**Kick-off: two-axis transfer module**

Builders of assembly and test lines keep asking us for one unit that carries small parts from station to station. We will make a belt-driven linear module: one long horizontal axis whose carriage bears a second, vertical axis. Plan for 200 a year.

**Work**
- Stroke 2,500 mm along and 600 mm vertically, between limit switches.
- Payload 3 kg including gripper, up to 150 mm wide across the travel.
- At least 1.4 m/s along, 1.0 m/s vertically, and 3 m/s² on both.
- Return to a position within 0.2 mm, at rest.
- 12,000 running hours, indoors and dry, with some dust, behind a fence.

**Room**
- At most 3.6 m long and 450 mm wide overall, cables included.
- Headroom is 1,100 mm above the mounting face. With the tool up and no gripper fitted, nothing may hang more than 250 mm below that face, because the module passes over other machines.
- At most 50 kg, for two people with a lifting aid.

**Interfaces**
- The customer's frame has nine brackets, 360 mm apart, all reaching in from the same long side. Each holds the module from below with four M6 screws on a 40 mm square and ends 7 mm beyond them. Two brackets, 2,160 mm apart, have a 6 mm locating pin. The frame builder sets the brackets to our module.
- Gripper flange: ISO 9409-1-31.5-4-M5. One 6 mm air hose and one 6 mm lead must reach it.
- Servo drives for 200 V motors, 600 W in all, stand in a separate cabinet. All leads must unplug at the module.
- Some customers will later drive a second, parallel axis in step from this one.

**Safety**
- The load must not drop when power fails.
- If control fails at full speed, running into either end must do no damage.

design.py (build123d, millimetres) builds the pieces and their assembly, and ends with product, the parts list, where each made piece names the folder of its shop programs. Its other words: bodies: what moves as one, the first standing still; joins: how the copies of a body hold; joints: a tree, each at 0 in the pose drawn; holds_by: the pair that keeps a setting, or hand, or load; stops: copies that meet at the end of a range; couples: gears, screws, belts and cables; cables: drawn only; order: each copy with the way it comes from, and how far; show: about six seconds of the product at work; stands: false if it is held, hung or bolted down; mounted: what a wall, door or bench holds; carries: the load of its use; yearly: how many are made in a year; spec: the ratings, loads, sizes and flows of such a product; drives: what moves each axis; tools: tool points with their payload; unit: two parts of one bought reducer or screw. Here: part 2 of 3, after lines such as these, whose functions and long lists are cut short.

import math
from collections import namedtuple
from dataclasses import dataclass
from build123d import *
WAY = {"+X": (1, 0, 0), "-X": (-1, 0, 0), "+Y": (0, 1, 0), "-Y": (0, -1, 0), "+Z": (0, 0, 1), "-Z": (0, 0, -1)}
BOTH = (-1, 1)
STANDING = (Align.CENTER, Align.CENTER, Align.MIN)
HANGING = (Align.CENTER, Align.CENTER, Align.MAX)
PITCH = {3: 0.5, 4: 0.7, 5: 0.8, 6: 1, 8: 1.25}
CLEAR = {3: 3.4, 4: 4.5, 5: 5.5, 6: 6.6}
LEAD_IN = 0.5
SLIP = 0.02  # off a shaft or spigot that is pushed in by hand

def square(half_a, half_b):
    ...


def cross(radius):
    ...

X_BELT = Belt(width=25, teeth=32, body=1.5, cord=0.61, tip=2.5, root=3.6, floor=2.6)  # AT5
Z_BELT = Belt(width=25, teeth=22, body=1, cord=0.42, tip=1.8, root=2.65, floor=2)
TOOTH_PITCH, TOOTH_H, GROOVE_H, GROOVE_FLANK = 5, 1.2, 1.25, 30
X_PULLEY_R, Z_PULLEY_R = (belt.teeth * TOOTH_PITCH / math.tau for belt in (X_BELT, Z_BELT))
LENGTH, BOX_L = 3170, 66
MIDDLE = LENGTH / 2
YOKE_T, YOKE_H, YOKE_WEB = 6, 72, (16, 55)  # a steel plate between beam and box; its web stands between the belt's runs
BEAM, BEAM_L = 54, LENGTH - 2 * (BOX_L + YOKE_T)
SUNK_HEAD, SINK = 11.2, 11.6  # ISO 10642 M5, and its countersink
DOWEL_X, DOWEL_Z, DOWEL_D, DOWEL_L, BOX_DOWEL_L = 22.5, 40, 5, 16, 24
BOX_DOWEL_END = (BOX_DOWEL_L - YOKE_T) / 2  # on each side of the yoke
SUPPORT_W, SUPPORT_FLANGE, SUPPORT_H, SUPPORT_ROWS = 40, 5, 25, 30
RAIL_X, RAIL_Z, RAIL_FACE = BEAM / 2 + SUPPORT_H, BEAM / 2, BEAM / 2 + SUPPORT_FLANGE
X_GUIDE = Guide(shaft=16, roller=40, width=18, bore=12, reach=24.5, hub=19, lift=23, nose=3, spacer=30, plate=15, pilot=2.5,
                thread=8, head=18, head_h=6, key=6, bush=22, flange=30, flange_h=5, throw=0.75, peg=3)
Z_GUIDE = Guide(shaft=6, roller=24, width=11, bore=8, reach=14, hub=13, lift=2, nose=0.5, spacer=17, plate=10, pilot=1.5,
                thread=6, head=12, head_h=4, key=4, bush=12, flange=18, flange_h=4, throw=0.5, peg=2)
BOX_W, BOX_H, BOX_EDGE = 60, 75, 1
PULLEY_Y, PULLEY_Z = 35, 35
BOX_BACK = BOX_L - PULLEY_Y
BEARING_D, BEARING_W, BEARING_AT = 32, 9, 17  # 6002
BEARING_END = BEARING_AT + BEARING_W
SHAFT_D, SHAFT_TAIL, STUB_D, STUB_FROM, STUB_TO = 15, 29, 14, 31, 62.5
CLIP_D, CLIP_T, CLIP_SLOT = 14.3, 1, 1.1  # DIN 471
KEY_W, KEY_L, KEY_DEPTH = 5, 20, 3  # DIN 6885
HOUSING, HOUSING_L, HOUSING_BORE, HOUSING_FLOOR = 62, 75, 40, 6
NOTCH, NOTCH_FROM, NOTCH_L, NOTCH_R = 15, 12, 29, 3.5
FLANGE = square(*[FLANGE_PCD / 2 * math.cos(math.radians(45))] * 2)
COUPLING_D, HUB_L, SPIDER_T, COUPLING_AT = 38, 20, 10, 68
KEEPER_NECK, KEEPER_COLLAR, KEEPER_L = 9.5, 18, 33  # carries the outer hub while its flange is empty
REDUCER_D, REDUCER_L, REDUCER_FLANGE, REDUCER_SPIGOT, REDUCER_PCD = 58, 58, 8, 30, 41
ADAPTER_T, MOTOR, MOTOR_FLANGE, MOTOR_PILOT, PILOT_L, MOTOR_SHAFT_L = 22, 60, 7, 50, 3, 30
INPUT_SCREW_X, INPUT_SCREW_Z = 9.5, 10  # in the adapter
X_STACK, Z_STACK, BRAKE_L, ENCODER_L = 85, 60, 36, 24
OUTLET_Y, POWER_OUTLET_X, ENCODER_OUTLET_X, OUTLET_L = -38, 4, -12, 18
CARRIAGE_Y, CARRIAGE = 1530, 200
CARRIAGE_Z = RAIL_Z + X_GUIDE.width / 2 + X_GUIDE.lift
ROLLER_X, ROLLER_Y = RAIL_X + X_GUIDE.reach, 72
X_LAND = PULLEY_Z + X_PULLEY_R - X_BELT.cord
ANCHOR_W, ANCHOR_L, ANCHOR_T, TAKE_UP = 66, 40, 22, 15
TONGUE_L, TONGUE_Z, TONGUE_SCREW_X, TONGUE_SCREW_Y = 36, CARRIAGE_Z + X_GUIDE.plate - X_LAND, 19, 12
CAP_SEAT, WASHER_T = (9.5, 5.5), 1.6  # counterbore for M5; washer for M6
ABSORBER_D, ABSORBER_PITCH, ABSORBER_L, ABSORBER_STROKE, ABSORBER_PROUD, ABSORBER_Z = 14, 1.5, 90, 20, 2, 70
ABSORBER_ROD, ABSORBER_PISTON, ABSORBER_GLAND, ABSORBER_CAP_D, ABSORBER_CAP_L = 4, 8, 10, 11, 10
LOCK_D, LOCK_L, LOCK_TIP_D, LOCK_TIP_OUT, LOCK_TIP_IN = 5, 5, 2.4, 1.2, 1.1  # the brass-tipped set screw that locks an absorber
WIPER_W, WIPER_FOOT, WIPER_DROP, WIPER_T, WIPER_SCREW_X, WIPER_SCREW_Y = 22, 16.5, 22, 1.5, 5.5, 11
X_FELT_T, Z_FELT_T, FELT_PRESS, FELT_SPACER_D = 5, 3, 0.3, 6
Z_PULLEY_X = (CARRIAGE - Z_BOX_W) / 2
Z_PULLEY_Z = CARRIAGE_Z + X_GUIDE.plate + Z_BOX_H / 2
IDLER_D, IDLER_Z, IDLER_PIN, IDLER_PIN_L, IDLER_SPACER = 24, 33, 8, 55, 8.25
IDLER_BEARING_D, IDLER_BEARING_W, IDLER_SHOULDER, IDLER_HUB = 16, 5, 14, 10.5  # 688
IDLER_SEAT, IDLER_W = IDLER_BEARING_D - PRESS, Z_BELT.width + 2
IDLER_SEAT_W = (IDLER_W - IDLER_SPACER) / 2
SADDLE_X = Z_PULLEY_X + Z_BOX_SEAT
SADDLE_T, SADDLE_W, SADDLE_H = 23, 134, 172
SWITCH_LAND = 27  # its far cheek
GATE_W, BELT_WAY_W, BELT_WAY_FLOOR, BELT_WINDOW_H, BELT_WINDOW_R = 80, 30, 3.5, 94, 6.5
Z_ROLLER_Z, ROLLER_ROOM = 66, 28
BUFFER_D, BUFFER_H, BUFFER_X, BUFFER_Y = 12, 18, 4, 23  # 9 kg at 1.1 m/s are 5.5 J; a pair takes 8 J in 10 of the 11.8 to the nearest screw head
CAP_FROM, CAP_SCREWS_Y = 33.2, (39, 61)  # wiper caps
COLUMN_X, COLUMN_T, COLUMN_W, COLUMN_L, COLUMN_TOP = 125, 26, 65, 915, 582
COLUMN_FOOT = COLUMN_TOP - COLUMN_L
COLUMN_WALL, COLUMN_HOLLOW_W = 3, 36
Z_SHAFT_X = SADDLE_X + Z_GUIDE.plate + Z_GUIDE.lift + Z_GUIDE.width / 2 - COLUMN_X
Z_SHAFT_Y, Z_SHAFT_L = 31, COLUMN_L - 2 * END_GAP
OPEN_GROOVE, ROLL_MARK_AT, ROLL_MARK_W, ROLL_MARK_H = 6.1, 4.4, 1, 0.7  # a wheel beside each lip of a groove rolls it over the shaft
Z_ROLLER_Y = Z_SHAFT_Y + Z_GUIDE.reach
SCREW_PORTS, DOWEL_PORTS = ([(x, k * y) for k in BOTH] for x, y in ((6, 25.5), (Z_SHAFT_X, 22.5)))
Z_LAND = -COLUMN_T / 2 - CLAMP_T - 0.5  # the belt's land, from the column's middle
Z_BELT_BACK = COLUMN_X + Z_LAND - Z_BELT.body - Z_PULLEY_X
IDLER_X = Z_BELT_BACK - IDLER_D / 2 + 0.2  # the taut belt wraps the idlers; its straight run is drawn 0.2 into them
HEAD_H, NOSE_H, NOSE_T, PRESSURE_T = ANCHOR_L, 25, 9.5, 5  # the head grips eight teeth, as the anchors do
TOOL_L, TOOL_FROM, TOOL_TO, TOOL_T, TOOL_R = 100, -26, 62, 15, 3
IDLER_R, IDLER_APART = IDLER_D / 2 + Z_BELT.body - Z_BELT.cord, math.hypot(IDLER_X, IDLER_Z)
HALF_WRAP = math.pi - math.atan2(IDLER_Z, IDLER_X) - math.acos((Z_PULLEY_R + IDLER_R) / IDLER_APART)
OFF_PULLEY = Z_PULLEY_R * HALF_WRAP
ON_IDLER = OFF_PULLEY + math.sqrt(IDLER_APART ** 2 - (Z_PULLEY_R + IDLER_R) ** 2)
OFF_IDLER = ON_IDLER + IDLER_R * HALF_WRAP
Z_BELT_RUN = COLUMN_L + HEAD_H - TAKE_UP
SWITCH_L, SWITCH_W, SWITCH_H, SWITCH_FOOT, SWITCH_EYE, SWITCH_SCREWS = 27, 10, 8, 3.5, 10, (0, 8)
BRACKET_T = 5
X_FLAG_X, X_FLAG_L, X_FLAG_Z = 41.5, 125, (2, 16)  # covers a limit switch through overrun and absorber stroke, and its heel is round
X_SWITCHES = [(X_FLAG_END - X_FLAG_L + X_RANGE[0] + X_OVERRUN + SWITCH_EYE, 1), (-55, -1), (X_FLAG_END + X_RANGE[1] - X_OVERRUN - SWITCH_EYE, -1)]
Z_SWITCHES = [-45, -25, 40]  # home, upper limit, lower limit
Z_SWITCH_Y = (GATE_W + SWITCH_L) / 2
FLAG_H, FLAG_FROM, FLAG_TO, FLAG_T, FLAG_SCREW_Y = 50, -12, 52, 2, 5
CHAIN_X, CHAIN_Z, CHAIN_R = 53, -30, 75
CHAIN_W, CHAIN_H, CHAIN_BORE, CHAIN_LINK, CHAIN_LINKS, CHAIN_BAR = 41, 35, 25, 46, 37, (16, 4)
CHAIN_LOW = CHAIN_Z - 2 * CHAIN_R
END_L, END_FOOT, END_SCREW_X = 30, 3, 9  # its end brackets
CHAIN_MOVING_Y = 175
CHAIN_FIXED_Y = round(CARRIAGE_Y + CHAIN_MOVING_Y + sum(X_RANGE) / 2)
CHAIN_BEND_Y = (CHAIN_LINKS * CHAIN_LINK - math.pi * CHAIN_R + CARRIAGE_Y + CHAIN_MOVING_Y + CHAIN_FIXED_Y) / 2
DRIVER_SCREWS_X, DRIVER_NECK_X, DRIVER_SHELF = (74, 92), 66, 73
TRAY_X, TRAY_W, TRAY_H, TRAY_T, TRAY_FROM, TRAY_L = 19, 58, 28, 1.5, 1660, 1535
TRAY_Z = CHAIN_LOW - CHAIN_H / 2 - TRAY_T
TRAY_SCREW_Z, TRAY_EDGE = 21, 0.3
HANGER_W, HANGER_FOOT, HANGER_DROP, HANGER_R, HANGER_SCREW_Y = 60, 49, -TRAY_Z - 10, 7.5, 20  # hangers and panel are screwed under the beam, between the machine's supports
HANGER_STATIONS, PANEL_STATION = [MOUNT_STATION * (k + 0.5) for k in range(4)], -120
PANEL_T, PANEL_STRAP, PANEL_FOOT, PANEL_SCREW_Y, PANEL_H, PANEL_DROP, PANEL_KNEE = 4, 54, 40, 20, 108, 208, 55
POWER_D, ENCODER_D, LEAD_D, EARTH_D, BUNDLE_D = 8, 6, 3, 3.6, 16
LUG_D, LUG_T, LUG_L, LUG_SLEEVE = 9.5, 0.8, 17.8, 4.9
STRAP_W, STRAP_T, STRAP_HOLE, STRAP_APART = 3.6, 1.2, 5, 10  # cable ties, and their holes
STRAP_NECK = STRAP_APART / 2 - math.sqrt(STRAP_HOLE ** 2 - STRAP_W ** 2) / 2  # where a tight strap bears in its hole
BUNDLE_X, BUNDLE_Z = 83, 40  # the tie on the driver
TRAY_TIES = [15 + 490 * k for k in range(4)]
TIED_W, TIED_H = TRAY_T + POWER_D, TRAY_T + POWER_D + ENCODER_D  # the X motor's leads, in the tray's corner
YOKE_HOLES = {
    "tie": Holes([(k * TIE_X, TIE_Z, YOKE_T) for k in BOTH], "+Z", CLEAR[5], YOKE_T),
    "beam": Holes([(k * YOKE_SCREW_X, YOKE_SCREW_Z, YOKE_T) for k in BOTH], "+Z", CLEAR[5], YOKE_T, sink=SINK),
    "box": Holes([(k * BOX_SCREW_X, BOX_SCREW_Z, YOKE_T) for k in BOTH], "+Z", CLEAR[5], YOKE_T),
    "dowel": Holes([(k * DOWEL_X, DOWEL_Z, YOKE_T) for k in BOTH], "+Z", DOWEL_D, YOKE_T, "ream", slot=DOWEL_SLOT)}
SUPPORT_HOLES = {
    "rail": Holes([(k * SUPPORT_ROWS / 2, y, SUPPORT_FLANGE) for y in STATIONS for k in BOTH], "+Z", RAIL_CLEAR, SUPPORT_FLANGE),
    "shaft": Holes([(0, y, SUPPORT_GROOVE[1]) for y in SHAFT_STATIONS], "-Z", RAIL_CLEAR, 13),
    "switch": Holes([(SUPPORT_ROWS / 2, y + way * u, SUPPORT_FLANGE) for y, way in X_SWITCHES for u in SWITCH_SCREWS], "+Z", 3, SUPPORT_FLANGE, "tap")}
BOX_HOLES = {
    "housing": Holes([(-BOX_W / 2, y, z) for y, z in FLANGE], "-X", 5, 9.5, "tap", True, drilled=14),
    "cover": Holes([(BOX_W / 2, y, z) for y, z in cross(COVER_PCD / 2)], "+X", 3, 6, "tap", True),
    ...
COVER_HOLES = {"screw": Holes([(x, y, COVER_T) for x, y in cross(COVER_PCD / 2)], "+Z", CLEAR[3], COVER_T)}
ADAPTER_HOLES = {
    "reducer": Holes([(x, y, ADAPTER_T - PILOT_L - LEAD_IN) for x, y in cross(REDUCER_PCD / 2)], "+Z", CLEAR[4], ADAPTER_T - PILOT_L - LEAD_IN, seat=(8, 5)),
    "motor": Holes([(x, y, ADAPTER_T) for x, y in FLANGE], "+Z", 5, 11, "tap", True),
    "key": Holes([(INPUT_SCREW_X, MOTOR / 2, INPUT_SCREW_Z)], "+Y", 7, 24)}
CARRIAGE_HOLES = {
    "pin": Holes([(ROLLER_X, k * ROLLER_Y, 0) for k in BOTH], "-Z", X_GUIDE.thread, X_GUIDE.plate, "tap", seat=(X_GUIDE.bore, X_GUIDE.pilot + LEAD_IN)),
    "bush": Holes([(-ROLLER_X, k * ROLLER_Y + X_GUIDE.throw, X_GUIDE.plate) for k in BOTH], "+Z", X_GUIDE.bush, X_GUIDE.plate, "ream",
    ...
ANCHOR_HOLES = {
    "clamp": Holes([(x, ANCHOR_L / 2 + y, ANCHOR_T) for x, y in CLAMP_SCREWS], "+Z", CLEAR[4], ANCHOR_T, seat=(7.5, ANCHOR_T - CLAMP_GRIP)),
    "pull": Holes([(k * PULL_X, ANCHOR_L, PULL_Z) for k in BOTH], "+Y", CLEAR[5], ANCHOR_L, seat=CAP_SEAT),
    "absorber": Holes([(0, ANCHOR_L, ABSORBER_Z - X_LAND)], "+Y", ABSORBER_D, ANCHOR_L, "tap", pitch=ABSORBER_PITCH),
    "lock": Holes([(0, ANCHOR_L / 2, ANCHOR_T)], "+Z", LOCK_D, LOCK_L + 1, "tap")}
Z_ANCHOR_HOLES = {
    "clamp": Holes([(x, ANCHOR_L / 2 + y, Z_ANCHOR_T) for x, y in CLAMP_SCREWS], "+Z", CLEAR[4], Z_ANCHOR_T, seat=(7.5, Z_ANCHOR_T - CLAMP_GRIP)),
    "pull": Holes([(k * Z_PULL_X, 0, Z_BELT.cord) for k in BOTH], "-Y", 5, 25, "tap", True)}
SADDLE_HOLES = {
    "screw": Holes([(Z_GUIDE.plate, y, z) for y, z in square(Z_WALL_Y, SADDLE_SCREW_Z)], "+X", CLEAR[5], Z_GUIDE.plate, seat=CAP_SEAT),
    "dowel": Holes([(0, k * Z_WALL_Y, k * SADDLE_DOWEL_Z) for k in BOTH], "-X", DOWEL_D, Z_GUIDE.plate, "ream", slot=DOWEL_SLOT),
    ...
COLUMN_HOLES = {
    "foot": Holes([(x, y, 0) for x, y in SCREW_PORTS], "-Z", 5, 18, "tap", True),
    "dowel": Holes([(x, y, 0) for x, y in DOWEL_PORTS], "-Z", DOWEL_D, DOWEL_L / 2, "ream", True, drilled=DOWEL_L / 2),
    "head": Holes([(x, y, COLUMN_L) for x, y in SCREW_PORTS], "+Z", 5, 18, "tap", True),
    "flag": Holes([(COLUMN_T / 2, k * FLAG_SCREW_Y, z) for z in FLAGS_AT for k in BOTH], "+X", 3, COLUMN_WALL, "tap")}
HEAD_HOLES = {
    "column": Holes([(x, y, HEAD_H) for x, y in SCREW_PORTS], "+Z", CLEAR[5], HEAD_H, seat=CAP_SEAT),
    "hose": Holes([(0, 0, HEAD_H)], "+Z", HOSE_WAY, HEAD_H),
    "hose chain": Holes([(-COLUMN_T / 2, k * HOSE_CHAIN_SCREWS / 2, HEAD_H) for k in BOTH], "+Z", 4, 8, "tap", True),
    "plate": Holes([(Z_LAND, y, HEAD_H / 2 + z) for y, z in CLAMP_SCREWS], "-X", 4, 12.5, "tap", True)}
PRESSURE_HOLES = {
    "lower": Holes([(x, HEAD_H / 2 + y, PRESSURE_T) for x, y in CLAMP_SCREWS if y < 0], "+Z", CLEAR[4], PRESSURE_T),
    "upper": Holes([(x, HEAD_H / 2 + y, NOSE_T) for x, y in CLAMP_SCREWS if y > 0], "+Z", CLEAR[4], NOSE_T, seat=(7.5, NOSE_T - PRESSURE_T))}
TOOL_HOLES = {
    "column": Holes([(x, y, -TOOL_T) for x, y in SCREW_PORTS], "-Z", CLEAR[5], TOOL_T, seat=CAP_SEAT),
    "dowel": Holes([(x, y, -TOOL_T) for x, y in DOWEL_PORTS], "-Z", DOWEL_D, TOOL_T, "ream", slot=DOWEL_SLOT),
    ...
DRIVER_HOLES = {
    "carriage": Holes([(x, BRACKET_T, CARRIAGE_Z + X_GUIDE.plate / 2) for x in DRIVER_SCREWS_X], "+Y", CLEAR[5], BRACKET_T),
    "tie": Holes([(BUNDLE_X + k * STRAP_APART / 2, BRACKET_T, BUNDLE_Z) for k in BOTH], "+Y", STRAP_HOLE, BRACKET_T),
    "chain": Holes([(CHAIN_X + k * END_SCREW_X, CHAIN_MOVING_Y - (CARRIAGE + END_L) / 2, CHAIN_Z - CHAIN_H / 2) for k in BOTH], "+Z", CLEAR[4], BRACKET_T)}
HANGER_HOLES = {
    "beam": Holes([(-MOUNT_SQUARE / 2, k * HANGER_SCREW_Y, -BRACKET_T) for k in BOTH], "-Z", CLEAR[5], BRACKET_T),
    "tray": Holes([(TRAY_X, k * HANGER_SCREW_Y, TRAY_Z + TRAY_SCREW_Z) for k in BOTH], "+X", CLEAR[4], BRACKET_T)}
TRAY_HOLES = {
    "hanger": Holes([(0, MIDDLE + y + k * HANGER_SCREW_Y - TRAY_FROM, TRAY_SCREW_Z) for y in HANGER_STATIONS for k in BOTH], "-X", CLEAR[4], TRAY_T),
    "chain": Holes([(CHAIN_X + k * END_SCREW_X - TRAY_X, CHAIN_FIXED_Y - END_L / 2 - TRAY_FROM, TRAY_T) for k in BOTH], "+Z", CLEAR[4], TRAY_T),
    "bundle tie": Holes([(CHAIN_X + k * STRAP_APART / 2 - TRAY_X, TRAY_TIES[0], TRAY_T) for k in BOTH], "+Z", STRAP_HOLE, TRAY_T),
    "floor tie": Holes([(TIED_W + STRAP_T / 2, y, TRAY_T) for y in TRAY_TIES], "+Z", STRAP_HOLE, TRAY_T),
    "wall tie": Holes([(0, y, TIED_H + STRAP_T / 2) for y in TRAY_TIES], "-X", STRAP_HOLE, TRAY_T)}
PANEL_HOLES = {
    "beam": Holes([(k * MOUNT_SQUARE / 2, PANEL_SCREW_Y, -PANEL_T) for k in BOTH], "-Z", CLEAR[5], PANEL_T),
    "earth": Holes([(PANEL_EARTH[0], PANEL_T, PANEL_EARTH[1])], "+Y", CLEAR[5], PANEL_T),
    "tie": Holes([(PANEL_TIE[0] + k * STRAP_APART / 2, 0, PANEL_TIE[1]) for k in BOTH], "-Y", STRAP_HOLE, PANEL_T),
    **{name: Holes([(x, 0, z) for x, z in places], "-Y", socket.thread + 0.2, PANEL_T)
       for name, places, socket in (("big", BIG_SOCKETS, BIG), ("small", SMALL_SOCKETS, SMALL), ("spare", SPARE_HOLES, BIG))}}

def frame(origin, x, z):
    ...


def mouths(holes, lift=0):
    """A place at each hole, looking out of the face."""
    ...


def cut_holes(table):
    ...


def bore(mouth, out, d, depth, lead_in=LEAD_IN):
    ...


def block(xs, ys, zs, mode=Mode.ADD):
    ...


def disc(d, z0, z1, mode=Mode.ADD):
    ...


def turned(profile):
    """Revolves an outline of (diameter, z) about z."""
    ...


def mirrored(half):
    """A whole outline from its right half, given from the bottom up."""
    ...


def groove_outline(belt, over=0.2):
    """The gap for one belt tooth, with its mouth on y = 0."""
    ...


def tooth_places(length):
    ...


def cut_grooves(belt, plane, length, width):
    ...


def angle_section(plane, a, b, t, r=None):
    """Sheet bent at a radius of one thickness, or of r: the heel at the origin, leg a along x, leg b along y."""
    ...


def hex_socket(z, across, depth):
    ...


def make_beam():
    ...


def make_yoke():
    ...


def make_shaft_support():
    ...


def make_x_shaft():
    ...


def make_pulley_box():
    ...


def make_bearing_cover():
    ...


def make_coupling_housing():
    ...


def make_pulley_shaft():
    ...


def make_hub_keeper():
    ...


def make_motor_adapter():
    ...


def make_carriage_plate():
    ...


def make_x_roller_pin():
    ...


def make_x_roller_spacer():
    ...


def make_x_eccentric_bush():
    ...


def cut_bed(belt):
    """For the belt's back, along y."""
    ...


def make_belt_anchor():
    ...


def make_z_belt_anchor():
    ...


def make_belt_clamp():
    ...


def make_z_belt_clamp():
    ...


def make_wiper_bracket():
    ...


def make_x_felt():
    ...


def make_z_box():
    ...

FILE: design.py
def make_idler():
    with BuildPart() as idler:
        Cylinder(IDLER_D / 2, IDLER_W)
        chamfer(idler.edges().filter_by(GeomType.CIRCLE), LEAD_IN)
        Hole(IDLER_SHOULDER / 2)
        bore((0, 0, IDLER_W / 2), "+Z", IDLER_SEAT, IDLER_SEAT_W)
        bore((0, 0, -IDLER_W / 2), "-Z", IDLER_SEAT, IDLER_SEAT_W)
    return idler.part


def make_idler_spacer():
    with BuildPart() as spacer:
        Cylinder(IDLER_HUB / 2, IDLER_SPACER)
        Hole((IDLER_PIN + 0.1) / 2)
    return spacer.part


def make_saddle():
    with BuildPart() as saddle:
        block((0, SADDLE_T), (-SADDLE_W / 2, SADDLE_W / 2), (-SADDLE_H / 2, SADDLE_H / 2))
        block((SADDLE_T, SWITCH_LAND), (GATE_W / 2, SADDLE_W / 2), (-SADDLE_H / 2, SADDLE_H / 2))
        block((Z_GUIDE.plate, SADDLE_T), (-GATE_W / 2, GATE_W / 2), (-SADDLE_H / 2, SADDLE_H / 2), Mode.SUBTRACT)
        for y, z in square(Z_ROLLER_Y, Z_ROLLER_Z):
            bore((SWITCH_LAND, y, z), "+X", ROLLER_ROOM, SWITCH_LAND - Z_GUIDE.plate, 0)
        block((BELT_WAY_FLOOR, SADDLE_T), (-BELT_WAY_W / 2, BELT_WAY_W / 2), (-SADDLE_H / 2, SADDLE_H / 2), Mode.SUBTRACT)
        with BuildSketch(Plane.YZ):
            RectangleRounded(BELT_WAY_W, BELT_WINDOW_H, BELT_WINDOW_R)
        extrude(amount=BELT_WAY_FLOOR, mode=Mode.SUBTRACT)
        cut_holes(SADDLE_HOLES)
    return saddle.part


def wiper_leaf(thickness, gap, screw_hole):
    with BuildPart() as leaf:
        block((0, SADDLE_T), (CAP_FROM, SADDLE_W / 2), (-thickness / 2, thickness / 2))
        with Locations((COLUMN_X + Z_SHAFT_X - SADDLE_X, Z_SHAFT_Y)):
            Hole(Z_GUIDE.shaft / 2 + gap)
        with Locations(*[(Z_GUIDE.plate / 2, y) for y in CAP_SCREWS_Y]):
            Hole(screw_hole / 2)
    return leaf.part


def make_wiper_cap():
    return wiper_leaf(WIPER_T, 1, CLEAR[3])


def make_z_felt():
    return wiper_leaf(Z_FELT_T, -FELT_PRESS, FELT_SPACER_D)


def column_section(rolled=True):
    """As rolled onto the shafts, or as extruded, with open grooves."""
    with BuildSketch() as section:
        RectangleRounded(COLUMN_T, COLUMN_W, 1)
        RectangleRounded(COLUMN_T - 2 * COLUMN_WALL, COLUMN_HOLLOW_W, 2, mode=Mode.SUBTRACT)
        with Locations(*SCREW_PORTS, *DOWEL_PORTS):
            Circle((5 - PITCH[5]) / 2, mode=Mode.SUBTRACT)
        for k in BOTH:
            face, floor = k * COLUMN_W / 2, k * (Z_SHAFT_Y - Z_GUIDE.shaft / 2)
            if rolled:
                with Locations((Z_SHAFT_X, k * Z_SHAFT_Y)):
                    Circle(Z_GUIDE.shaft / 2, mode=Mode.SUBTRACT)
                with Locations(*[(Z_SHAFT_X + j * ROLL_MARK_AT, face) for j in BOTH]):
                    Polygon(*mirrored([(ROLL_MARK_W / 2, 0)]), (0, -k * ROLL_MARK_H), align=None, mode=Mode.SUBTRACT)
            else:
                with Locations((Z_SHAFT_X, face)):
                    SlotOverall(2 * abs(face - floor), OPEN_GROOVE, rotation=90, mode=Mode.SUBTRACT)
    return section.sketch


def make_column(rolled=True):
    with BuildPart() as column:
        extrude(column_section(rolled), COLUMN_L)
        cut_holes(COLUMN_HOLES)
    return column.part


def make_z_shaft():
    with BuildPart() as shaft:
        disc(Z_GUIDE.shaft, 0, Z_SHAFT_L)
    return shaft.part


def make_column_head():
    with BuildPart() as head:
        block((Z_LAND, COLUMN_T / 2), (-COLUMN_W / 2, COLUMN_W / 2), (0, HEAD_H))
        cut_grooves(Z_BELT, Plane(frame((Z_LAND, 0, 0), "+Z", "-Y")), HEAD_H, COLUMN_W)
        cut_holes(HEAD_HOLES)
    return head.part


def make_pressure_plate():
    with BuildPart() as plate:
        block((-COLUMN_W / 2, COLUMN_W / 2), (0, HEAD_H), (0, PRESSURE_T))
        block((-COLUMN_W / 2, COLUMN_W / 2), (HEAD_H - NOSE_H, HEAD_H), (0, NOSE_T))
        cut_bed(Z_BELT)
        cut_holes(PRESSURE_HOLES)
    return plate.part


def make_tool_plate():
    with BuildPart() as plate:
        block((TOOL_FROM, TOOL_TO), (-TOOL_L / 2, TOOL_L / 2), (-TOOL_T, 0))
        fillet(plate.edges().filter_by(Axis.Z), TOOL_R)
        cut_holes(TOOL_HOLES)
    return plate.part


def make_z_flag():
    with BuildPart() as flag:
        block((FLAG_FROM, FLAG_TO), (-FLAG_H / 2, FLAG_H / 2), (0, FLAG_T))
        fillet(flag.edges().filter_by(Axis.Z), 2)
        with Locations(*[(k * FLAG_SCREW_Y, 0) for k in BOTH]):
            Hole(CLEAR[3] / 2)
    return flag.part


# ---------------------------------------------------------------- cable way

def driver_web():
    """The flat part of the chain driver, which reaches round under the right shaft; it ends where the bends begin."""
    top, low, left = CARRIAGE_Z + X_GUIDE.plate, CHAIN_Z - CHAIN_H / 2 + BRACKET_T, X_FLAG_X + 2 * BRACKET_T
    inner, outer, knee = CHAIN_X - CHAIN_W / 2, CHAIN_X + CHAIN_W / 2, low + 2 * BRACKET_T
    return [(inner, low), (outer, low), (outer, knee), (CARRIAGE / 2, X_FLAG_Z[1]), (CARRIAGE / 2, top), (DRIVER_NECK_X, top),
            (DRIVER_NECK_X, X_FLAG_Z[1]), (left, X_FLAG_Z[1]), (left, -2 * BRACKET_T), (inner, knee)]


def make_chain_driver():
    web = driver_web()
    inner, low = web[0]
    with BuildPart() as driver:
        with BuildSketch(Plane.XZ):
            Polygon(*web, align=None)
        extrude(amount=BRACKET_T, dir=WAY["+Y"])
        shelf = Plane(frame((inner, 0, low - 2 * BRACKET_T), "+Y", "+X"))
        extrude(angle_section(shelf, DRIVER_SHELF, 3 * BRACKET_T, BRACKET_T), CHAIN_W)
        flag = Plane(frame((X_FLAG_X, BRACKET_T, X_FLAG_Z[0]), "-Y", "+Z"))  # works the X switches
        extrude(angle_section(flag, X_FLAG_L, 3 * BRACKET_T, BRACKET_T), X_FLAG_Z[1] - X_FLAG_Z[0])
        cut_holes(DRIVER_HOLES)
    return driver.part


def make_chain_tray():
    with BuildPart() as tray:
        extrude(angle_section(Plane.XZ, TRAY_W / 2, TRAY_H, TRAY_T), -TRAY_L)
        mirror(about=Plane.YZ.offset(TRAY_W / 2))
        chamfer(tray.edges().group_by(Axis.Z)[-1], TRAY_EDGE)
        cut_holes(TRAY_HOLES)
    return tray.part


def make_tray_hanger():
    with BuildPart() as hanger:
        extrude(angle_section(Plane(frame((TRAY_X, HANGER_W / 2, 0), "-X", "-Y")), HANGER_FOOT, HANGER_DROP, BRACKET_T, HANGER_R), HANGER_W)
        cut_holes(HANGER_HOLES)
    return hanger.part


def panel_web():
    """The flat part of the socket panel, from its bend down: a strap beside the chain, and the sockets' field under it."""
    side, top, right = PANEL_STRAP / 2, PANEL_H - PANEL_DROP, TRAY_X + TRAY_W
    return [(side, -2 * PANEL_T), (-side, -2 * PANEL_T), (-side, -PANEL_KNEE), (TRAY_X, -PANEL_DROP), (right, -PANEL_DROP), (right, top), (side, top)]


def make_socket_panel():
    with BuildPart() as panel:
        with BuildSketch(Plane.XZ):
            Polygon(*panel_web(), align=None)
        extrude(amount=PANEL_T, dir=WAY["+Y"])
        extrude(angle_section(Plane(frame((PANEL_STRAP / 2, 0, 0), "+Y", "-X")), PANEL_FOOT, 3 * PANEL_T, PANEL_T), PANEL_STRAP)
        cut_holes(PANEL_HOLES)
    return panel.part


# ---------------------------------------------------------------- bought parts

def make_cap_screw(d, length):
    head, key = {3: (5.5, 2.5), 4: (7, 3), 5: (8.5, 4), 6: (10, 5)}[d]
    with BuildPart() as screw:
        turned([(0, -length), (0.8 * d, -length), (d, 0.1 * d - length), (d, 0), (head, 0), (head, 0.9 * d), (0.9 * head, d), (0, d)])
        hex_socket(d, key, 0.55 * d)
    return screw.part


def make_button_screw(d, length):
    head, high, key = {3: (5.7, 1.65, 2), 4: (7.6, 2.2, 2.5), 5: (9.5, 2.75, 3), 6: (10.5, 3.3, 4)}[d]
    with BuildPart() as screw:
        disc(head, 0, high)
        fillet(screw.edges().sort_by(Axis.Z)[-1], 0.85 * high)
        disc(d, -length, 0)
        hex_socket(high, key, 0.6 * high)
    return screw.part


def make_sunk_screw(length):
    with BuildPart() as screw:
        turned([(0, -length), (4, -length), (5, LEAD_IN - length), (5, (5 - SUNK_HEAD) / 2), (SUNK_HEAD, 0), (0, 0)])
        hex_socket(0, 3, 2.2)
    return screw.part


def make_lock_screw():
    with BuildPart() as screw:  # about the end of its tip
        disc(LOCK_D, LOCK_TIP_OUT, LOCK_L)
        chamfer(screw.edges().filter_by(GeomType.CIRCLE), LEAD_IN)
        disc(LOCK_TIP_D, 0, LOCK_TIP_OUT + LOCK_TIP_IN, Mode.SUBTRACT)
        hex_socket(LOCK_L, 2.5, 2)
    return screw.part


def make_lock_tip():
    with BuildPart() as tip:
        disc(LOCK_TIP_D, 0, LOCK_TIP_OUT + LOCK_TIP_IN)
        chamfer(tip.edges().sort_by(Axis.Z)[0], 0.2)
    return tip.part


def make_set_screw():
    with BuildPart() as screw:
        disc(4, -5, 0)
        hex_socket(0, 2, 2)
    return screw.part


def make_nut(d, across, high):
    with BuildPart() as nut:
        with BuildSketch():
            RegularPolygon(across / 2, 6, major_radius=False)
            Circle(d / 2, mode=Mode.SUBTRACT)
        extrude(amount=high)
    return nut.part


def make_nylon_nut():
    with BuildPart() as nut:
        add(make_nut(4, 7, 3.2))
        turned([(4, 3.2), (6.6, 3.2), (5.6, 5), (4, 5)])
    return nut.part


def make_dowel(d, length):
    with BuildPart() as dowel:
        disc(d, 0, length)
        chamfer(dowel.edges().filter_by(GeomType.CIRCLE), d / 10)
    return dowel.part


def make_ring(inside, outside, width):
    with BuildPart() as ring:
        disc(outside, 0, width)
        Hole(inside / 2)
    return ring.part


def make_key():
    with BuildPart() as key:
        with BuildSketch():
            SlotOverall(KEY_L, KEY_W)
        extrude(amount=KEY_W)
    return key.part


def make_circlip():
    with BuildPart() as clip:
        with BuildSketch():
            with Locations((0, 0.4)):
                Circle(CLIP_D / 2 + 1.8)
            with Locations((-3.3, -8.3), (3.3, -8.3)):
                Circle(1.8)
                Circle(0.85, mode=Mode.SUBTRACT)
            Circle(CLIP_D / 2, mode=Mode.SUBTRACT)
            Rectangle(3.3, CLIP_D, align=(Align.CENTER, Align.MAX), mode=Mode.SUBTRACT)
        extrude(amount=CLIP_T)
    return clip.part


def make_buffer():
    with BuildPart() as buffer:
        turned([(0, -10), (4, -10), (4, 0), (BUFFER_D, 0), (BUFFER_D, 1), (BUFFER_D - 2, BUFFER_H), (0, BUFFER_H)])
    return buffer.part


def make_shock_absorber():
    with BuildPart() as body:  # about its nose, which the cap meets at the end of the stroke
        disc(ABSORBER_D, -ABSORBER_L, 0)
        chamfer(body.edges().filter_by(GeomType.CIRCLE), LEAD_IN)
        disc(ABSORBER_ROD + 0.1, -ABSORBER_GLAND, 0, Mode.SUBTRACT)
        disc(ABSORBER_PISTON + 0.1, -2 * ABSORBER_GLAND - ABSORBER_STROKE - 1, -ABSORBER_GLAND, Mode.SUBTRACT)
        for k in BOTH:  # spanner flats
            block((k * 6, k * ABSORBER_D), (-ABSORBER_D, ABSORBER_D), (-ABSORBER_L, 6 - ABSORBER_L), Mode.SUBTRACT)
    return body.part


def make_absorber_plunger():
    with BuildPart() as plunger:
        disc(ABSORBER_PISTON, -2 * ABSORBER_GLAND, -ABSORBER_GLAND)
        disc(ABSORBER_ROD, -ABSORBER_GLAND, ABSORBER_STROKE)
        disc(ABSORBER_CAP_D, ABSORBER_STROKE, ABSORBER_STROKE + ABSORBER_CAP_L)
        chamfer(plunger.edges().sort_by(Axis.Z)[-1], LEAD_IN)
    return plunger.part


def make_roller(g):
    with BuildPart() as roller:
        with BuildSketch(Plane.XZ):
            with Locations((g.hub / 2 + 0.1, 0)):
                Rectangle((g.roller - g.hub) / 2 - 0.1, g.width, align=Align.MIN)
            with Locations((g.reach + 0.1, g.width / 2)):
                Circle(g.shaft / 2 + 0.1, mode=Mode.SUBTRACT)
        revolve(axis=Axis.Z)
    return roller.part


def make_pulley(belt, phase):
    over, face = belt.teeth * TOOTH_PITCH / math.pi - 2 * belt.cord, belt.width + 2
    with BuildPart() as pulley:
        with BuildSketch(Plane.XY.offset(-face / 2)):
            Circle(over / 2)
            with PolarLocations(over / 2, belt.teeth, start_angle=phase * 360 / belt.teeth):
                Polygon(*groove_outline(belt), align=None, rotation=-90, mode=Mode.SUBTRACT)
        extrude(amount=face)
        for k in BOTH:  # flange, hub, and the nose that bears on the bearing's inner ring
            rim = round(over + 4)
            turned([(d, k * z) for d, z in ((0, face / 2), (rim, face / 2), (rim, face / 2 + 1.5), (25, face / 2 + 1.5), (25, BEARING_AT - 1),
                                            (20.4, BEARING_AT - 1), (20.4, BEARING_AT), (0, BEARING_AT))])
        Hole(SHAFT_D / 2)
        block((-SHAFT_D / 2 - 2.3, 0), (-KEY_W / 2, KEY_W / 2), (-BEARING_AT, BEARING_AT), Mode.SUBTRACT)
        bore((-over / 2, 0, 0), "-X", 4, over / 2, 0)
    return pulley.part


def tooth(belt, s):
    """One tooth: distances along the cords, and heights behind them."""
    land, top = -belt.cord, -belt.cord - TOOTH_H
    return [(s - belt.root / 2, land), (s - belt.tip / 2, top), (s + belt.tip / 2, top), (s + belt.root / 2, land)]


def make_x_belt():
    span, back = LENGTH - 2 * PULLEY_Y, X_PULLEY_R + X_BELT.body - X_BELT.cord
    half = [(s - span / 2, X_PULLEY_R + h) for place in tooth_places(span) for s, h in tooth(X_BELT, place)]
    half += [(span / 2 + (X_PULLEY_R + h) * math.sin(s / X_PULLEY_R), (X_PULLEY_R + h) * math.cos(s / X_PULLEY_R))
             for place in tooth_places(X_BELT.teeth * TOOTH_PITCH / 2) for s, h in tooth(X_BELT, place)]
    outside = SlotCenterToCenter(span, 2 * back).wire()
    with BuildPart() as belt:
        extrude(Face(outside, [Wire.make_polygon(half + [(-x, -y) for x, y in half])]), X_BELT.width, dir=WAY["+Z"], clean=False)
    return belt.part


def make_z_belt():
    """From the anchor to the column's head, y up and teeth toward +x."""
    teeth = [(-Z_BELT.cord - h, s) for place in tooth_places(Z_BELT_RUN) for s, h in tooth(Z_BELT, place)]
    with BuildPart() as belt:
        with BuildSketch():
            Polygon((-Z_BELT.body, Z_BELT_RUN), (-Z_BELT.body, 0), (0, 0), *teeth, (0, Z_BELT_RUN), align=None)
        extrude(amount=Z_BELT.width)
    return belt.part


def make_z_belt_bight():
    """The omega that the Z belt makes round idler, pulley and idler; about the pulley, x toward the column."""
    behind, land = Z_BELT.body - Z_BELT.cord, -Z_BELT.cord

    def spot(s, h):
        side, s = math.copysign(1, s), abs(s)
        if s <= ON_IDLER:
            turn, run = min(s / Z_PULLEY_R, HALF_WRAP), max(s - OFF_PULLEY, 0)
            return (run * math.sin(turn) - (Z_PULLEY_R + h) * math.cos(turn), side * (run * math.cos(turn) + (Z_PULLEY_R + h) * math.sin(turn)))
        turn = (OFF_IDLER - s) / IDLER_R
        return (IDLER_X + (IDLER_R - h) * math.cos(turn), side * (IDLER_Z - (IDLER_R - h) * math.sin(turn)))

    wrapped = int((OFF_IDLER - Z_BELT.root / 2) / TOOTH_PITCH)
    teeth = [corner for k in range(-wrapped, wrapped + 1) for corner in tooth(Z_BELT, k * TOOTH_PITCH)]
    with BuildPart() as belt:
        with BuildSketch():
            with BuildLine():
                Polyline(*[spot(s, h) for s, h in [(-OFF_IDLER, behind), (-OFF_IDLER, land), *teeth, (OFF_IDLER, land), (OFF_IDLER, behind)]])
                for k in BOTH:
                    ThreePointArc(*[spot(k * s, behind) for s in (ON_IDLER, (ON_IDLER + OFF_IDLER) / 2, OFF_IDLER)])
                    Line(spot(k * OFF_PULLEY, behind), spot(k * ON_IDLER, behind))
                ThreePointArc(*[spot(s, behind) for s in (-OFF_PULLEY, 0, OFF_PULLEY)])
            make_face()
        extrude(amount=Z_BELT.width, dir=WAY["+Z"])
        split(bisect_by=Plane.YZ.offset(Z_BELT_BACK - SLIP), keep=Keep.BOTTOM)
    return belt.part


HUB_TURN = Rot(0, 0, -28)  # the clamp screw looks out of the housing's window
HUB_SCREW = HUB_TURN * frame((5, 12, SPIDER_T / 2 + HUB_L - 5), "+Y", "+X")
INPUT_SCREW = frame((INPUT_SCREW_X, 3.5, REDUCER_L + INPUT_SCREW_Z), "+X", "+Y")


def sectors(count, start, inside):
    """Jaws or lobes of the coupling, 30 degrees each."""
    reach = COUPLING_D * math.tan(math.radians(15))
    with BuildSketch() as jaws:
        with PolarLocations(0, count, start_angle=start):
            Polygon((0, 0), (COUPLING_D, -reach), (COUPLING_D, reach), align=None)
        Circle(inside / 2, mode=Mode.SUBTRACT)
        Circle(COUPLING_D / 2, mode=Mode.INTERSECT)
    return Pos(0, 0, SPIDER_T / 2) * jaws.sketch


def make_coupling_hub():
    with BuildPart() as hub:
        disc(COUPLING_D, SPIDER_T / 2, SPIDER_T / 2 + HUB_L)
        Hole(STUB_D / 2)
        extrude(sectors(3, 30, 17), SPIDER_T - 1, dir=WAY["-Z"])
        with Locations(HUB_TURN * Pos(0, COUPLING_D / 2, SPIDER_T / 2 + HUB_L)):
            Box(1.5, COUPLING_D, HUB_L - 4, align=HANGING, mode=Mode.SUBTRACT)
        with Locations(HUB_SCREW):
            Cylinder(3.75, COUPLING_D, align=STANDING, mode=Mode.SUBTRACT)
            Cylinder(2, COUPLING_D, align=HANGING, mode=Mode.SUBTRACT)
    return hub.part


def make_coupling_spider():
    with BuildPart() as spider:
        Cylinder(8, SPIDER_T)
        extrude(sectors(6, 0, 14), SPIDER_T, dir=WAY["-Z"])
        Hole(5)
    return spider.part


def make_reducer_case():
    with BuildPart() as case:
        with BuildSketch():
            RectangleRounded(HOUSING, HOUSING, TOOL_R)
            with Locations(*FLANGE):
                Circle(CLEAR[6] / 2, mode=Mode.SUBTRACT)
        extrude(amount=REDUCER_FLANGE)
        disc(HOUSING_BORE - SLIP, -PILOT_L, 0)
        disc(REDUCER_D, REDUCER_FLANGE, REDUCER_L)
        disc(REDUCER_SPIGOT - SLIP, REDUCER_L, REDUCER_L + 2)
        disc(17.1, -PILOT_L, 19, Mode.SUBTRACT)
        disc(44, 19, 41, Mode.SUBTRACT)
        disc(26.1, 41, REDUCER_L + 2, Mode.SUBTRACT)
        with Locations(*[(x, y, REDUCER_L) for x, y in cross(REDUCER_PCD / 2)]):
            Hole(2, 9)
    return case.part


def make_reducer_output():
    with BuildPart() as output:  # shaft and planet carrier
        turned([(0, -MOTOR_SHAFT_L), (STUB_D - 1, -MOTOR_SHAFT_L), (STUB_D, LEAD_IN - MOTOR_SHAFT_L), (STUB_D, -4), (17, -4), (17, 19.1), (42, 19.1), (42, 40.9), (0, 40.9)])
    return output.part


def make_reducer_input():
    end = REDUCER_L + INPUT_SCREW_Z + 6
    with BuildPart() as hub:  # the sun's shaft, with its clamp for the motor
        disc(26, 41.2, end)
        disc(STUB_D, REDUCER_L + ADAPTER_T - MOTOR_SHAFT_L - 1, end, Mode.SUBTRACT)
        block((0, 14), (-0.75, 0.75), (REDUCER_L + 2, end), Mode.SUBTRACT)
        with Locations(INPUT_SCREW):
            Cylinder(3, 20, align=STANDING, mode=Mode.SUBTRACT)
            Cylinder(1.5, 20, align=HANGING, mode=Mode.SUBTRACT)
    return hub.part


def motor_section():
    with BuildSketch() as section:
        Rectangle(MOTOR, MOTOR)
        with Locations(*square(MOTOR / 2, MOTOR / 2)):
            RectangleRounded(22, 22, 5, mode=Mode.SUBTRACT)  # flutes for the flange screws
    return section.sketch


def outlet(x, z):
    block((x - 7, x + 7), (OUTLET_Y - 6, -MOTOR / 2), (z, z + OUTLET_L))


def make_motor_stator(stack):
    with BuildPart() as stator:
        with BuildSketch():
            RectangleRounded(MOTOR, MOTOR, TOOL_R)
            with Locations(*FLANGE):
                Circle(CLEAR[5] / 2, mode=Mode.SUBTRACT)
        extrude(amount=MOTOR_FLANGE)
        extrude(motor_section(), stack)
        disc(MOTOR_PILOT - SLIP, -PILOT_L, 0)
        outlet(POWER_OUTLET_X, stack - OUTLET_L)
        disc(STUB_D + 0.1, -PILOT_L, stack, Mode.SUBTRACT)
        disc(31, 14, stack - 10, Mode.SUBTRACT)
    return stator.part


def make_motor_rotor(stack, brake=0):
    with BuildPart() as rotor:
        disc(STUB_D, -MOTOR_SHAFT_L, stack + brake + 8)
        chamfer(rotor.edges().sort_by(Axis.Z)[0], LEAD_IN)
        disc(30, 14.1, stack - 10.1)
    return rotor.part


def make_brake():
    with BuildPart() as brake:
        extrude(motor_section(), BRAKE_L)
        Hole((STUB_D + 0.1) / 2)
    return brake.part


def make_encoder():
    with BuildPart() as encoder:
        extrude(motor_section(), ENCODER_L)
        chamfer(encoder.edges().group_by(Axis.Z)[-1], 2)
        outlet(ENCODER_OUTLET_X, 0)
        disc(STUB_D + 1, 0, 9, Mode.SUBTRACT)
    return encoder.part


def make_switch():
    with BuildPart() as switch:  # senses at its -x end; the lead leaves at +x
        Box(SWITCH_L, SWITCH_W, SWITCH_H, align=STANDING)
        with Locations(*[(u, 0, SWITCH_H) for u in SWITCH_SCREWS]):
            CounterBoreHole(1.6, 3, SWITCH_H - SWITCH_FOOT)
    return switch.part


def make_socket(s, poles):
    end = 2 * s.face
    with BuildPart() as socket:
        disc(s.thread, -s.tail, s.face)
        disc(s.flange, -s.flange_t, 0)
        disc(s.mate, s.face, end)
        disc(s.mate - 2.5, s.face, end, Mode.SUBTRACT)
        block((-0.5, 0.5), (s.mate / 2 - 2, s.mate / 2 - 1), (s.face, end - 1))  # key
        with Locations((0, 0, s.face)), PolarLocations(s.mate / 5, poles, start_angle=270):
            Cylinder(0.45, 6, align=STANDING)
    return socket.part

def make_drag_chain():
    """Its bend and the next link of each run, about the bend's middle, which rolls at half the carriage's speed."""
    bar_w, bar_t = CHAIN_BAR
    with BuildPart() as chain:
        with BuildSketch(Plane.YZ.offset(CHAIN_BORE / 2), Plane.YZ.offset(-CHAIN_W / 2)):
            with Locations((-CHAIN_R, 0)):
                SlotCenterToCenter(2 * CHAIN_R, 2 * CHAIN_R + CHAIN_H)
                SlotCenterToCenter(2 * CHAIN_R, 2 * CHAIN_R - CHAIN_H, mode=Mode.SUBTRACT)
            with Locations((-CHAIN_LINK, 0)):
                Rectangle(4 * CHAIN_R, 4 * CHAIN_R, align=(Align.MAX, Align.CENTER), mode=Mode.SUBTRACT)
        extrude(amount=(CHAIN_W - CHAIN_BORE) / 2)
        with BuildSketch(Plane.YZ):  # two bars across each link
            for r in (CHAIN_R + k * (CHAIN_BORE + bar_t) / 2 for k in BOTH):
                with PolarLocations(r, round(math.pi * CHAIN_R / CHAIN_LINK), start_angle=-72, angular_range=180):
                    Rectangle(bar_t, bar_w)
                with Locations(*[(-CHAIN_LINK / 2, k * r) for k in BOTH]):
                    Rectangle(bar_w, bar_t)
        extrude(amount=CHAIN_BORE / 2, both=True)
    return chain.part


def make_chain_end():
    with BuildPart() as end:  # about the chain's axis; the chain leaves toward +y
        block((-CHAIN_W / 2, CHAIN_W / 2), (-END_L, 0), (-CHAIN_H / 2, END_FOOT - CHAIN_H / 2))
        with BuildSketch(Plane.XZ):
            Rectangle(CHAIN_W, CHAIN_H)
            Rectangle(CHAIN_BORE, CHAIN_BORE, mode=Mode.SUBTRACT)
        extrude(amount=END_L / 3)
        with Locations(*[(k * END_SCREW_X, -END_L / 2) for k in BOTH]):
            Hole(CLEAR[4] / 2)
    return end.part


def make_earth_lug():
    with BuildPart() as lug:
        disc(LUG_D, 0, LUG_T)
        block((0, LUG_L / 2), (-1.7, 1.7), (0, LUG_T))
        Hole(5.3 / 2)
        with BuildSketch(Plane.YZ.offset(LUG_L)):
            with Locations((0, (LUG_SLEEVE + LUG_T) / 2)):
                Circle(LUG_SLEEVE / 2)
        extrude(amount=-10.5)
    return lug.part


def cable_tie(loop):
    """Closed round this outline, with its head behind the sheet."""
    with BuildPart() as tie:
        with BuildSketch():
            Polygon(*loop, align=None)
            offset(amount=STRAP_T)
            Polygon(*loop, align=None, mode=Mode.SUBTRACT)
        extrude(amount=STRAP_W / 2, both=True)
        block((0, 6.4), (-4.6, 0), (-3.1, 3.1))
    return tie.part


def make_bundle_tie():
    top = BRACKET_T + BUNDLE_D
    return cable_tie(mirrored([(STRAP_NECK, 0), (STRAP_NECK, BRACKET_T), (BUNDLE_D / 2, BRACKET_T + 4.5), (BUNDLE_D / 2, top - 4.5), (BUNDLE_D / 2 - 4.5, top)]))


def make_panel_tie():
    return cable_tie(mirrored([(STRAP_NECK, 0), (STRAP_NECK, PANEL_T), (1.5 * LEAD_D, PANEL_T + LEAD_D / 4), (1.5 * LEAD_D, PANEL_T + LEAD_D)]))


def make_tray_tie():
    return cable_tie([(0, 0), (TIED_W, 0), (TIED_W, TIED_H - 2.5), (TIED_W - 2.5, TIED_H), (0, TIED_H)])


# ---------------------------------------------------------------- places

def seats(place, holes, lift=0):
    """Where the heads of the screws in these holes bear."""
    return [place * mouth for mouth in mouths(holes, lift - holes.seat[1])]


def along(places, *heights):
    return [place * Pos(0, 0, z) for place in places for z in heights]


FLIP = Rot(180, 0, 0)
LEVEL = Pos(0, 0, TOOL_T - COLUMN_FOOT)  # heights above count from the beam's underside, which lies this far over the tool face
AT_BEAM = LEVEL * Pos(0, MIDDLE, 0)
AT_RAILS = [AT_BEAM * frame((k * BEAM / 2, 0, RAIL_Z), "-Z", out) for k, out in zip(BOTH, ("-X", "+X"))]
AT_BOXES = [AT_BEAM * Rot(0, 0, turn) * Pos(0, PULLEY_Y - MIDDLE, PULLEY_Z) for turn in (0, 180)]
AT_YOKES = [box * frame((0, BOX_BACK + YOKE_T, -PULLEY_Z), "+X", "-Y") for box in AT_BOXES]
AT_TRAVEL = LEVEL * Pos(0, CARRIAGE_Y, 0)
AT_CARRIAGE = AT_TRAVEL * Pos(0, 0, CARRIAGE_Z)
AT_Z_BOX = AT_TRAVEL * Pos(Z_PULLEY_X, 0, Z_PULLEY_Z)
AT_SADDLE = AT_TRAVEL * Pos(SADDLE_X, 0, Z_PULLEY_Z)
AT_COLUMN = AT_TRAVEL * Pos(COLUMN_X, 0, COLUMN_FOOT)
AT_HEAD = AT_COLUMN * Pos(0, 0, COLUMN_L)
AT_PRESSURE = AT_HEAD * frame((Z_LAND, 0, 0), "-Y", "-X")
# Pulley shafts, z toward the coupling. 1: the near end, whose empty flange is the take-off for a twin axis; 2: X drive; 3: Z drive
AT_SHAFTS = [*[box * frame((0, 0, 0), "-Y", "-X") for box in AT_BOXES], AT_Z_BOX * frame((0, 0, 0), "-X", "+Y")]
AT_HOUSINGS = along(AT_SHAFTS, BOX_W / 2)
AT_HUBS = [place * turn for place in along(AT_SHAFTS, COUPLING_AT) for turn in (FLIP, Rot())]
AT_COVERS = [box * frame((BOX_W / 2, 0, 0), "+Y", "+X") for box in AT_BOXES]
AT_REDUCERS = along(AT_HOUSINGS[1:], HOUSING_L)
AT_ADAPTERS = along(AT_REDUCERS, REDUCER_L)
AT_X_MOTOR, AT_Z_MOTOR = along(AT_ADAPTERS, ADAPTER_T)
AT_X_ENCODER, AT_Z_ENCODER = AT_X_MOTOR * Pos(0, 0, X_STACK), AT_Z_MOTOR * Pos(0, 0, Z_STACK + BRAKE_L)
AT_X_PINS = [AT_CARRIAGE * frame((x, y, 0), "-Y", "-Z") for x, y in square(ROLLER_X, ROLLER_Y)]  # the first two are eccentric
AT_Z_PINS = [AT_SADDLE * frame((Z_GUIDE.plate, y, z), "-Z", "+X") for y, z in square(Z_ROLLER_Y, Z_ROLLER_Z)]
AT_IDLERS = [AT_Z_BOX * frame((IDLER_X, 0, k * IDLER_Z), "+X", "+Y") for k in BOTH]
AT_IDLER_BEARINGS = along(AT_IDLERS, -IDLER_SPACER / 2 - IDLER_BEARING_W, IDLER_SPACER / 2)
AT_ANCHORS = [AT_TRAVEL * frame((0, -CARRIAGE / 2, X_LAND), "-X", "+Z"), AT_TRAVEL * Pos(0, CARRIAGE / 2 + TAKE_UP, X_LAND),
              AT_COLUMN * frame((Z_LAND, 0, TAKE_UP), "-Y", "-X")]  # fixed, X tensioner, Z tensioner
AT_ABSORBERS = [s for anchor in AT_ANCHORS[:2] for s in seats(anchor, ANCHOR_HOLES["absorber"], ABSORBER_PROUD)]
AT_LOCKS = [anchor * Pos(0, ANCHOR_L / 2, ABSORBER_Z - X_LAND + ABSORBER_D / 2 - SLIP) for anchor in AT_ANCHORS[:2]]
AT_TONGUE_WASHERS = seats(AT_CARRIAGE, CARRIAGE_HOLES["tongue"], ANCHOR_T - TONGUE_Z)
AT_WIPERS = [AT_CARRIAGE * Pos(x, y) * Rot(0, 0, 180 * (y < 0)) for x, y in square(RAIL_X, CARRIAGE / 2)]
AT_X_FELTS = [AT_TRAVEL * Pos(x, y, RAIL_Z) * Rot(90, 180 * (x < 0), 0) for x, y in square(RAIL_X, (CARRIAGE - X_FELT_T) / 2 - WIPER_T)]
AT_Z_FELTS, AT_CAPS = ([AT_SADDLE * Pos(0, 0, k * (SADDLE_H / 2 + up)) * turn for k in BOTH for turn in (FLIP, Rot())] for up in (Z_FELT_T / 2, Z_FELT_T + WIPER_T / 2))
AT_SWITCHES = [*[AT_RAILS[1] * Pos(SUPPORT_ROWS / 2, y, SUPPORT_FLANGE) * Rot(0, 0, 90 * way) for y, way in X_SWITCHES],
               *[AT_SADDLE * frame((SWITCH_LAND, Z_SWITCH_Y, z), "+Y", "+X") for z in Z_SWITCHES]]
AT_DRIVER = AT_TRAVEL * Pos(0, CARRIAGE / 2, 0)
AT_TRAY = LEVEL * Pos(TRAY_X, TRAY_FROM, TRAY_Z)
AT_CHAIN_ENDS = [LEVEL * Pos(CHAIN_X, CHAIN_FIXED_Y, CHAIN_LOW), AT_TRAVEL * Pos(CHAIN_X, CHAIN_MOVING_Y, CHAIN_Z)]
AT_CHAIN_BEND = LEVEL * Pos(CHAIN_X, CHAIN_BEND_Y, CHAIN_Z - CHAIN_R)
AT_HANGERS = [AT_BEAM * Pos(0, y) for y in HANGER_STATIONS]
AT_PANEL = AT_BEAM * Pos(0, PANEL_STATION)
AT_BIG_SOCKETS, AT_SMALL_SOCKETS = (seats(AT_PANEL, PANEL_HOLES[size], -PANEL_T) for size in ("big", "small"))
AT_LUGS = [AT_PANEL * frame(PANEL_HOLES["earth"].at[0], "-Z", "+Y"), AT_CARRIAGE * frame(CARRIAGE_HOLES["earth"].at[0], "+Y", "+X")]
AT_BUNDLE_TIES = [AT_TRAY * frame((CHAIN_X - TRAY_X, TRAY_TIES[0], 0), "+X", "-Y"), AT_DRIVER * Pos(BUNDLE_X, 0, BUNDLE_Z)]
AT_CAP_SCREWS = [s for end in ("-Z", "+Z") for s in seats(AT_SADDLE, SADDLE_HOLES[f"cap {end}"])]


def copies(piece, places):
    return [place * piece for place in places]


if __name__ == "__main__":
    assembly = Compound(children=[
        AT_BEAM * make_beam(),  # Beam-1
        *copies(make_shaft_support(), AT_RAILS),  # Shaft support
        *copies(make_x_shaft(), along(AT_RAILS, SUPPORT_H)),  # X shaft
        *copies(make_cap_screw(5, 20), [s for rail in AT_RAILS for s in seats(rail, SUPPORT_HOLES["shaft"])]),  # Shaft screw
        *copies(make_cap_screw(5, 12), [s for rail in AT_RAILS for s in seats(rail, SUPPORT_HOLES["rail"])]),  # Rail screw
        *copies(make_pulley_box(), AT_BOXES),  # Pulley box
        *copies(make_yoke(), AT_YOKES),  # Yoke
        *copies(make_sunk_screw(20), [s for yoke in AT_YOKES for s in seats(yoke, YOKE_HOLES["beam"], (SUNK_HEAD - SINK) / 2)]),  # Yoke screw
        *copies(make_button_screw(5, 16), [s for box in AT_BOXES for s in seats(box, BOX_HOLES["yoke"], YOKE_T)]),  # Box screw
        *copies(make_cap_screw(5, 90), [s for box in AT_BOXES for s in seats(box, BOX_HOLES["tie"])]),  # Tie screw
        *copies(make_dowel(DOWEL_D, BOX_DOWEL_L), [s for yoke in AT_YOKES for s in seats(yoke, YOKE_HOLES["dowel"], BOX_DOWEL_END - BOX_DOWEL_L)]),  # Box dowel
        *copies(make_bearing_cover(), AT_COVERS),  # Bearing cover
        *copies(make_button_screw(3, 6), [s for cover in AT_COVERS for s in seats(cover, COVER_HOLES["screw"])]),  # Cover screw
        *copies(make_ring(20.6, BEARING_D, BEARING_W), along(AT_SHAFTS, -BEARING_END, BEARING_AT)),  # Pulley bearing outer
        *copies(make_ring(SHAFT_D, 20.4, BEARING_W), along(AT_SHAFTS, -BEARING_END, BEARING_AT)),  # Pulley bearing inner
        *copies(make_pulley_shaft(), AT_SHAFTS),  # Pulley shaft
        *copies(make_key(), [shaft * frame((KEY_DEPTH - SHAFT_D / 2, 0, 0), "+Z", "-X") for shaft in AT_SHAFTS]),  # Key
        *copies(make_set_screw(), [shaft * frame((KEY_DEPTH - SHAFT_D / 2 - KEY_W - 5, 0, 0), "+Z", "-X") for shaft in AT_SHAFTS]),  # Set screw
        *copies(make_circlip(), along(AT_SHAFTS, -BEARING_END - CLIP_T, BEARING_END)),  # Circlip
        *copies(make_pulley(X_BELT, 0.5), AT_SHAFTS[:2]),  # X pulley
        AT_BEAM * frame((-X_BELT.width / 2, 0, PULLEY_Z), "+Y", "+X") * make_x_belt(),  # X belt-1
        *copies(make_coupling_housing(), AT_HOUSINGS[::2]),  # Coupling housing
        AT_HOUSINGS[1] * make_coupling_housing(),  # Far coupling housing-1
        *copies(make_cap_screw(5, 20), [housing * Pos(x, y, NOTCH_FROM) for housing in AT_HOUSINGS for x, y in FLANGE]),  # Housing screw
        *copies(make_coupling_hub(), AT_HUBS),  # Coupling hub
        *copies(make_coupling_spider(), along(AT_SHAFTS, COUPLING_AT)),  # Coupling spider
        *copies(make_cap_screw(4, 16), [hub * HUB_SCREW for hub in AT_HUBS]),  # Hub screw
        AT_SHAFTS[0] * Pos(0, 0, STUB_TO) * make_hub_keeper(),  # Hub keeper-1
        AT_SHAFTS[0] * Pos(0, 0, STUB_TO + KEEPER_L) * make_cap_screw(5, 45),  # Keeper screw-1
        *copies(make_reducer_case(), AT_REDUCERS),  # Reducer case
        *copies(make_reducer_output(), AT_REDUCERS),  # Reducer output
        *copies(make_reducer_input(), AT_REDUCERS),  # Reducer input
        *copies(make_cap_screw(3, 10), [reducer * INPUT_SCREW for reducer in AT_REDUCERS]),  # Input screw
        *copies(make_cap_screw(6, 20), [reducer * Pos(x, y, REDUCER_FLANGE) for reducer in AT_REDUCERS for x, y in FLANGE]),  # Reducer screw
        *copies(make_motor_adapter(), AT_ADAPTERS),  # Motor adapter
        *copies(make_cap_screw(4, 20), [s for adapter in AT_ADAPTERS for s in seats(adapter, ADAPTER_HOLES["reducer"])]),  # Adapter screw
        AT_X_MOTOR * make_motor_stator(X_STACK),  # X motor stator-1
        AT_X_MOTOR * make_motor_rotor(X_STACK),  # X motor rotor-1
        AT_X_ENCODER * make_encoder(),  # X encoder-1
        AT_Z_MOTOR * make_motor_stator(Z_STACK),  # Z motor stator-1
        AT_Z_MOTOR * make_motor_rotor(Z_STACK, BRAKE_L),  # Z motor rotor-1
        AT_Z_MOTOR * Pos(0, 0, Z_STACK) * make_brake(),  # Z brake-1
        AT_Z_ENCODER * make_encoder(),  # Z encoder-1
        *copies(make_cap_screw(5, 16), [motor * Pos(x, y, MOTOR_FLANGE) for motor in (AT_X_MOTOR, AT_Z_MOTOR) for x, y in FLANGE]),  # Motor screw
        AT_CARRIAGE * make_carriage_plate(),  # Carriage plate-1
        *copies(make_x_eccentric_bush(), [pin * Pos(-X_GUIDE.throw, 0) for pin in AT_X_PINS[:2]]),  # X eccentric bush
        *copies(make_x_roller_pin(), AT_X_PINS),  # X roller pin
        *copies(make_x_roller_spacer(), AT_X_PINS),  # X roller spacer
        *copies(make_ring(X_GUIDE.bore, X_GUIDE.hub, X_GUIDE.width), along(AT_X_PINS, X_GUIDE.lift)),  # X roller inner
        *copies(make_roller(X_GUIDE), along(AT_X_PINS, X_GUIDE.lift)),  # X roller
        *copies(make_wiper_bracket(), AT_WIPERS),  # Wiper bracket
        *copies(make_x_felt(), AT_X_FELTS),  # X felt
        *copies(make_button_screw(4, 8), seats(AT_CARRIAGE, CARRIAGE_HOLES["wiper"], WIPER_T)),  # Wiper screw
        *copies(make_belt_anchor(), AT_ANCHORS[:2]),  # Belt anchor
        *copies(make_belt_clamp(), AT_ANCHORS[:2]),  # Belt clamp
        AT_ANCHORS[2] * make_z_belt_anchor(),  # Z belt anchor-1
        AT_ANCHORS[2] * make_z_belt_clamp(),  # Z belt clamp-1
        *copies(make_cap_screw(4, 12), [s for anchor, holes in zip(AT_ANCHORS, (ANCHOR_HOLES, ANCHOR_HOLES, Z_ANCHOR_HOLES)) for s in seats(anchor, holes["clamp"])]),  # Clamp screw
        *copies(make_cap_screw(5, 45), seats(AT_ANCHORS[0], ANCHOR_HOLES["pull"])),  # Anchor screw
        *copies(make_cap_screw(5, 60), seats(AT_ANCHORS[1], ANCHOR_HOLES["pull"])),  # Tension screw
        *copies(make_ring(6.4, 12, WASHER_T), AT_TONGUE_WASHERS),  # Tongue washer
        *copies(make_button_screw(6, 20), along(AT_TONGUE_WASHERS, WASHER_T)),  # Tongue screw
        *copies(make_shock_absorber(), AT_ABSORBERS),  # Shock absorber
        *copies(make_absorber_plunger(), AT_ABSORBERS),  # Absorber plunger
        *copies(make_lock_screw(), AT_LOCKS),  # Absorber set screw
        *copies(make_lock_tip(), AT_LOCKS),  # Brass tip
        *copies(make_cap_screw(5, 35), seats(AT_COLUMN, TOOL_HOLES["pull"])),  # Z tension screw
        *copies(make_nut(5, 8, 2.5), [AT_COLUMN * Pos(x, y) for x, y, _ in TOOL_HOLES["pull"].at]),  # Lock nut
        AT_Z_BOX * make_z_box(),  # Z box-1
        *copies(make_dowel(DOWEL_D, DOWEL_L), seats(AT_CARRIAGE, CARRIAGE_HOLES["dowel"], -DOWEL_L / 2)),  # Dowel
        *copies(make_cap_screw(6, 25), seats(AT_CARRIAGE, CARRIAGE_HOLES["foot"])),  # Z box screw
        AT_SHAFTS[2] * make_pulley(Z_BELT, 0),  # Z pulley-1
        AT_COLUMN * frame((Z_LAND, Z_BELT.width / 2, TAKE_UP), "+X", "-Y") * make_z_belt(),  # Z belt-1
        AT_Z_BOX * frame((0, Z_BELT.width / 2, 0), "+X", "-Y") * make_z_belt_bight(),  # Z belt bight-1
        *copies(make_idler(), AT_IDLERS),  # Idler
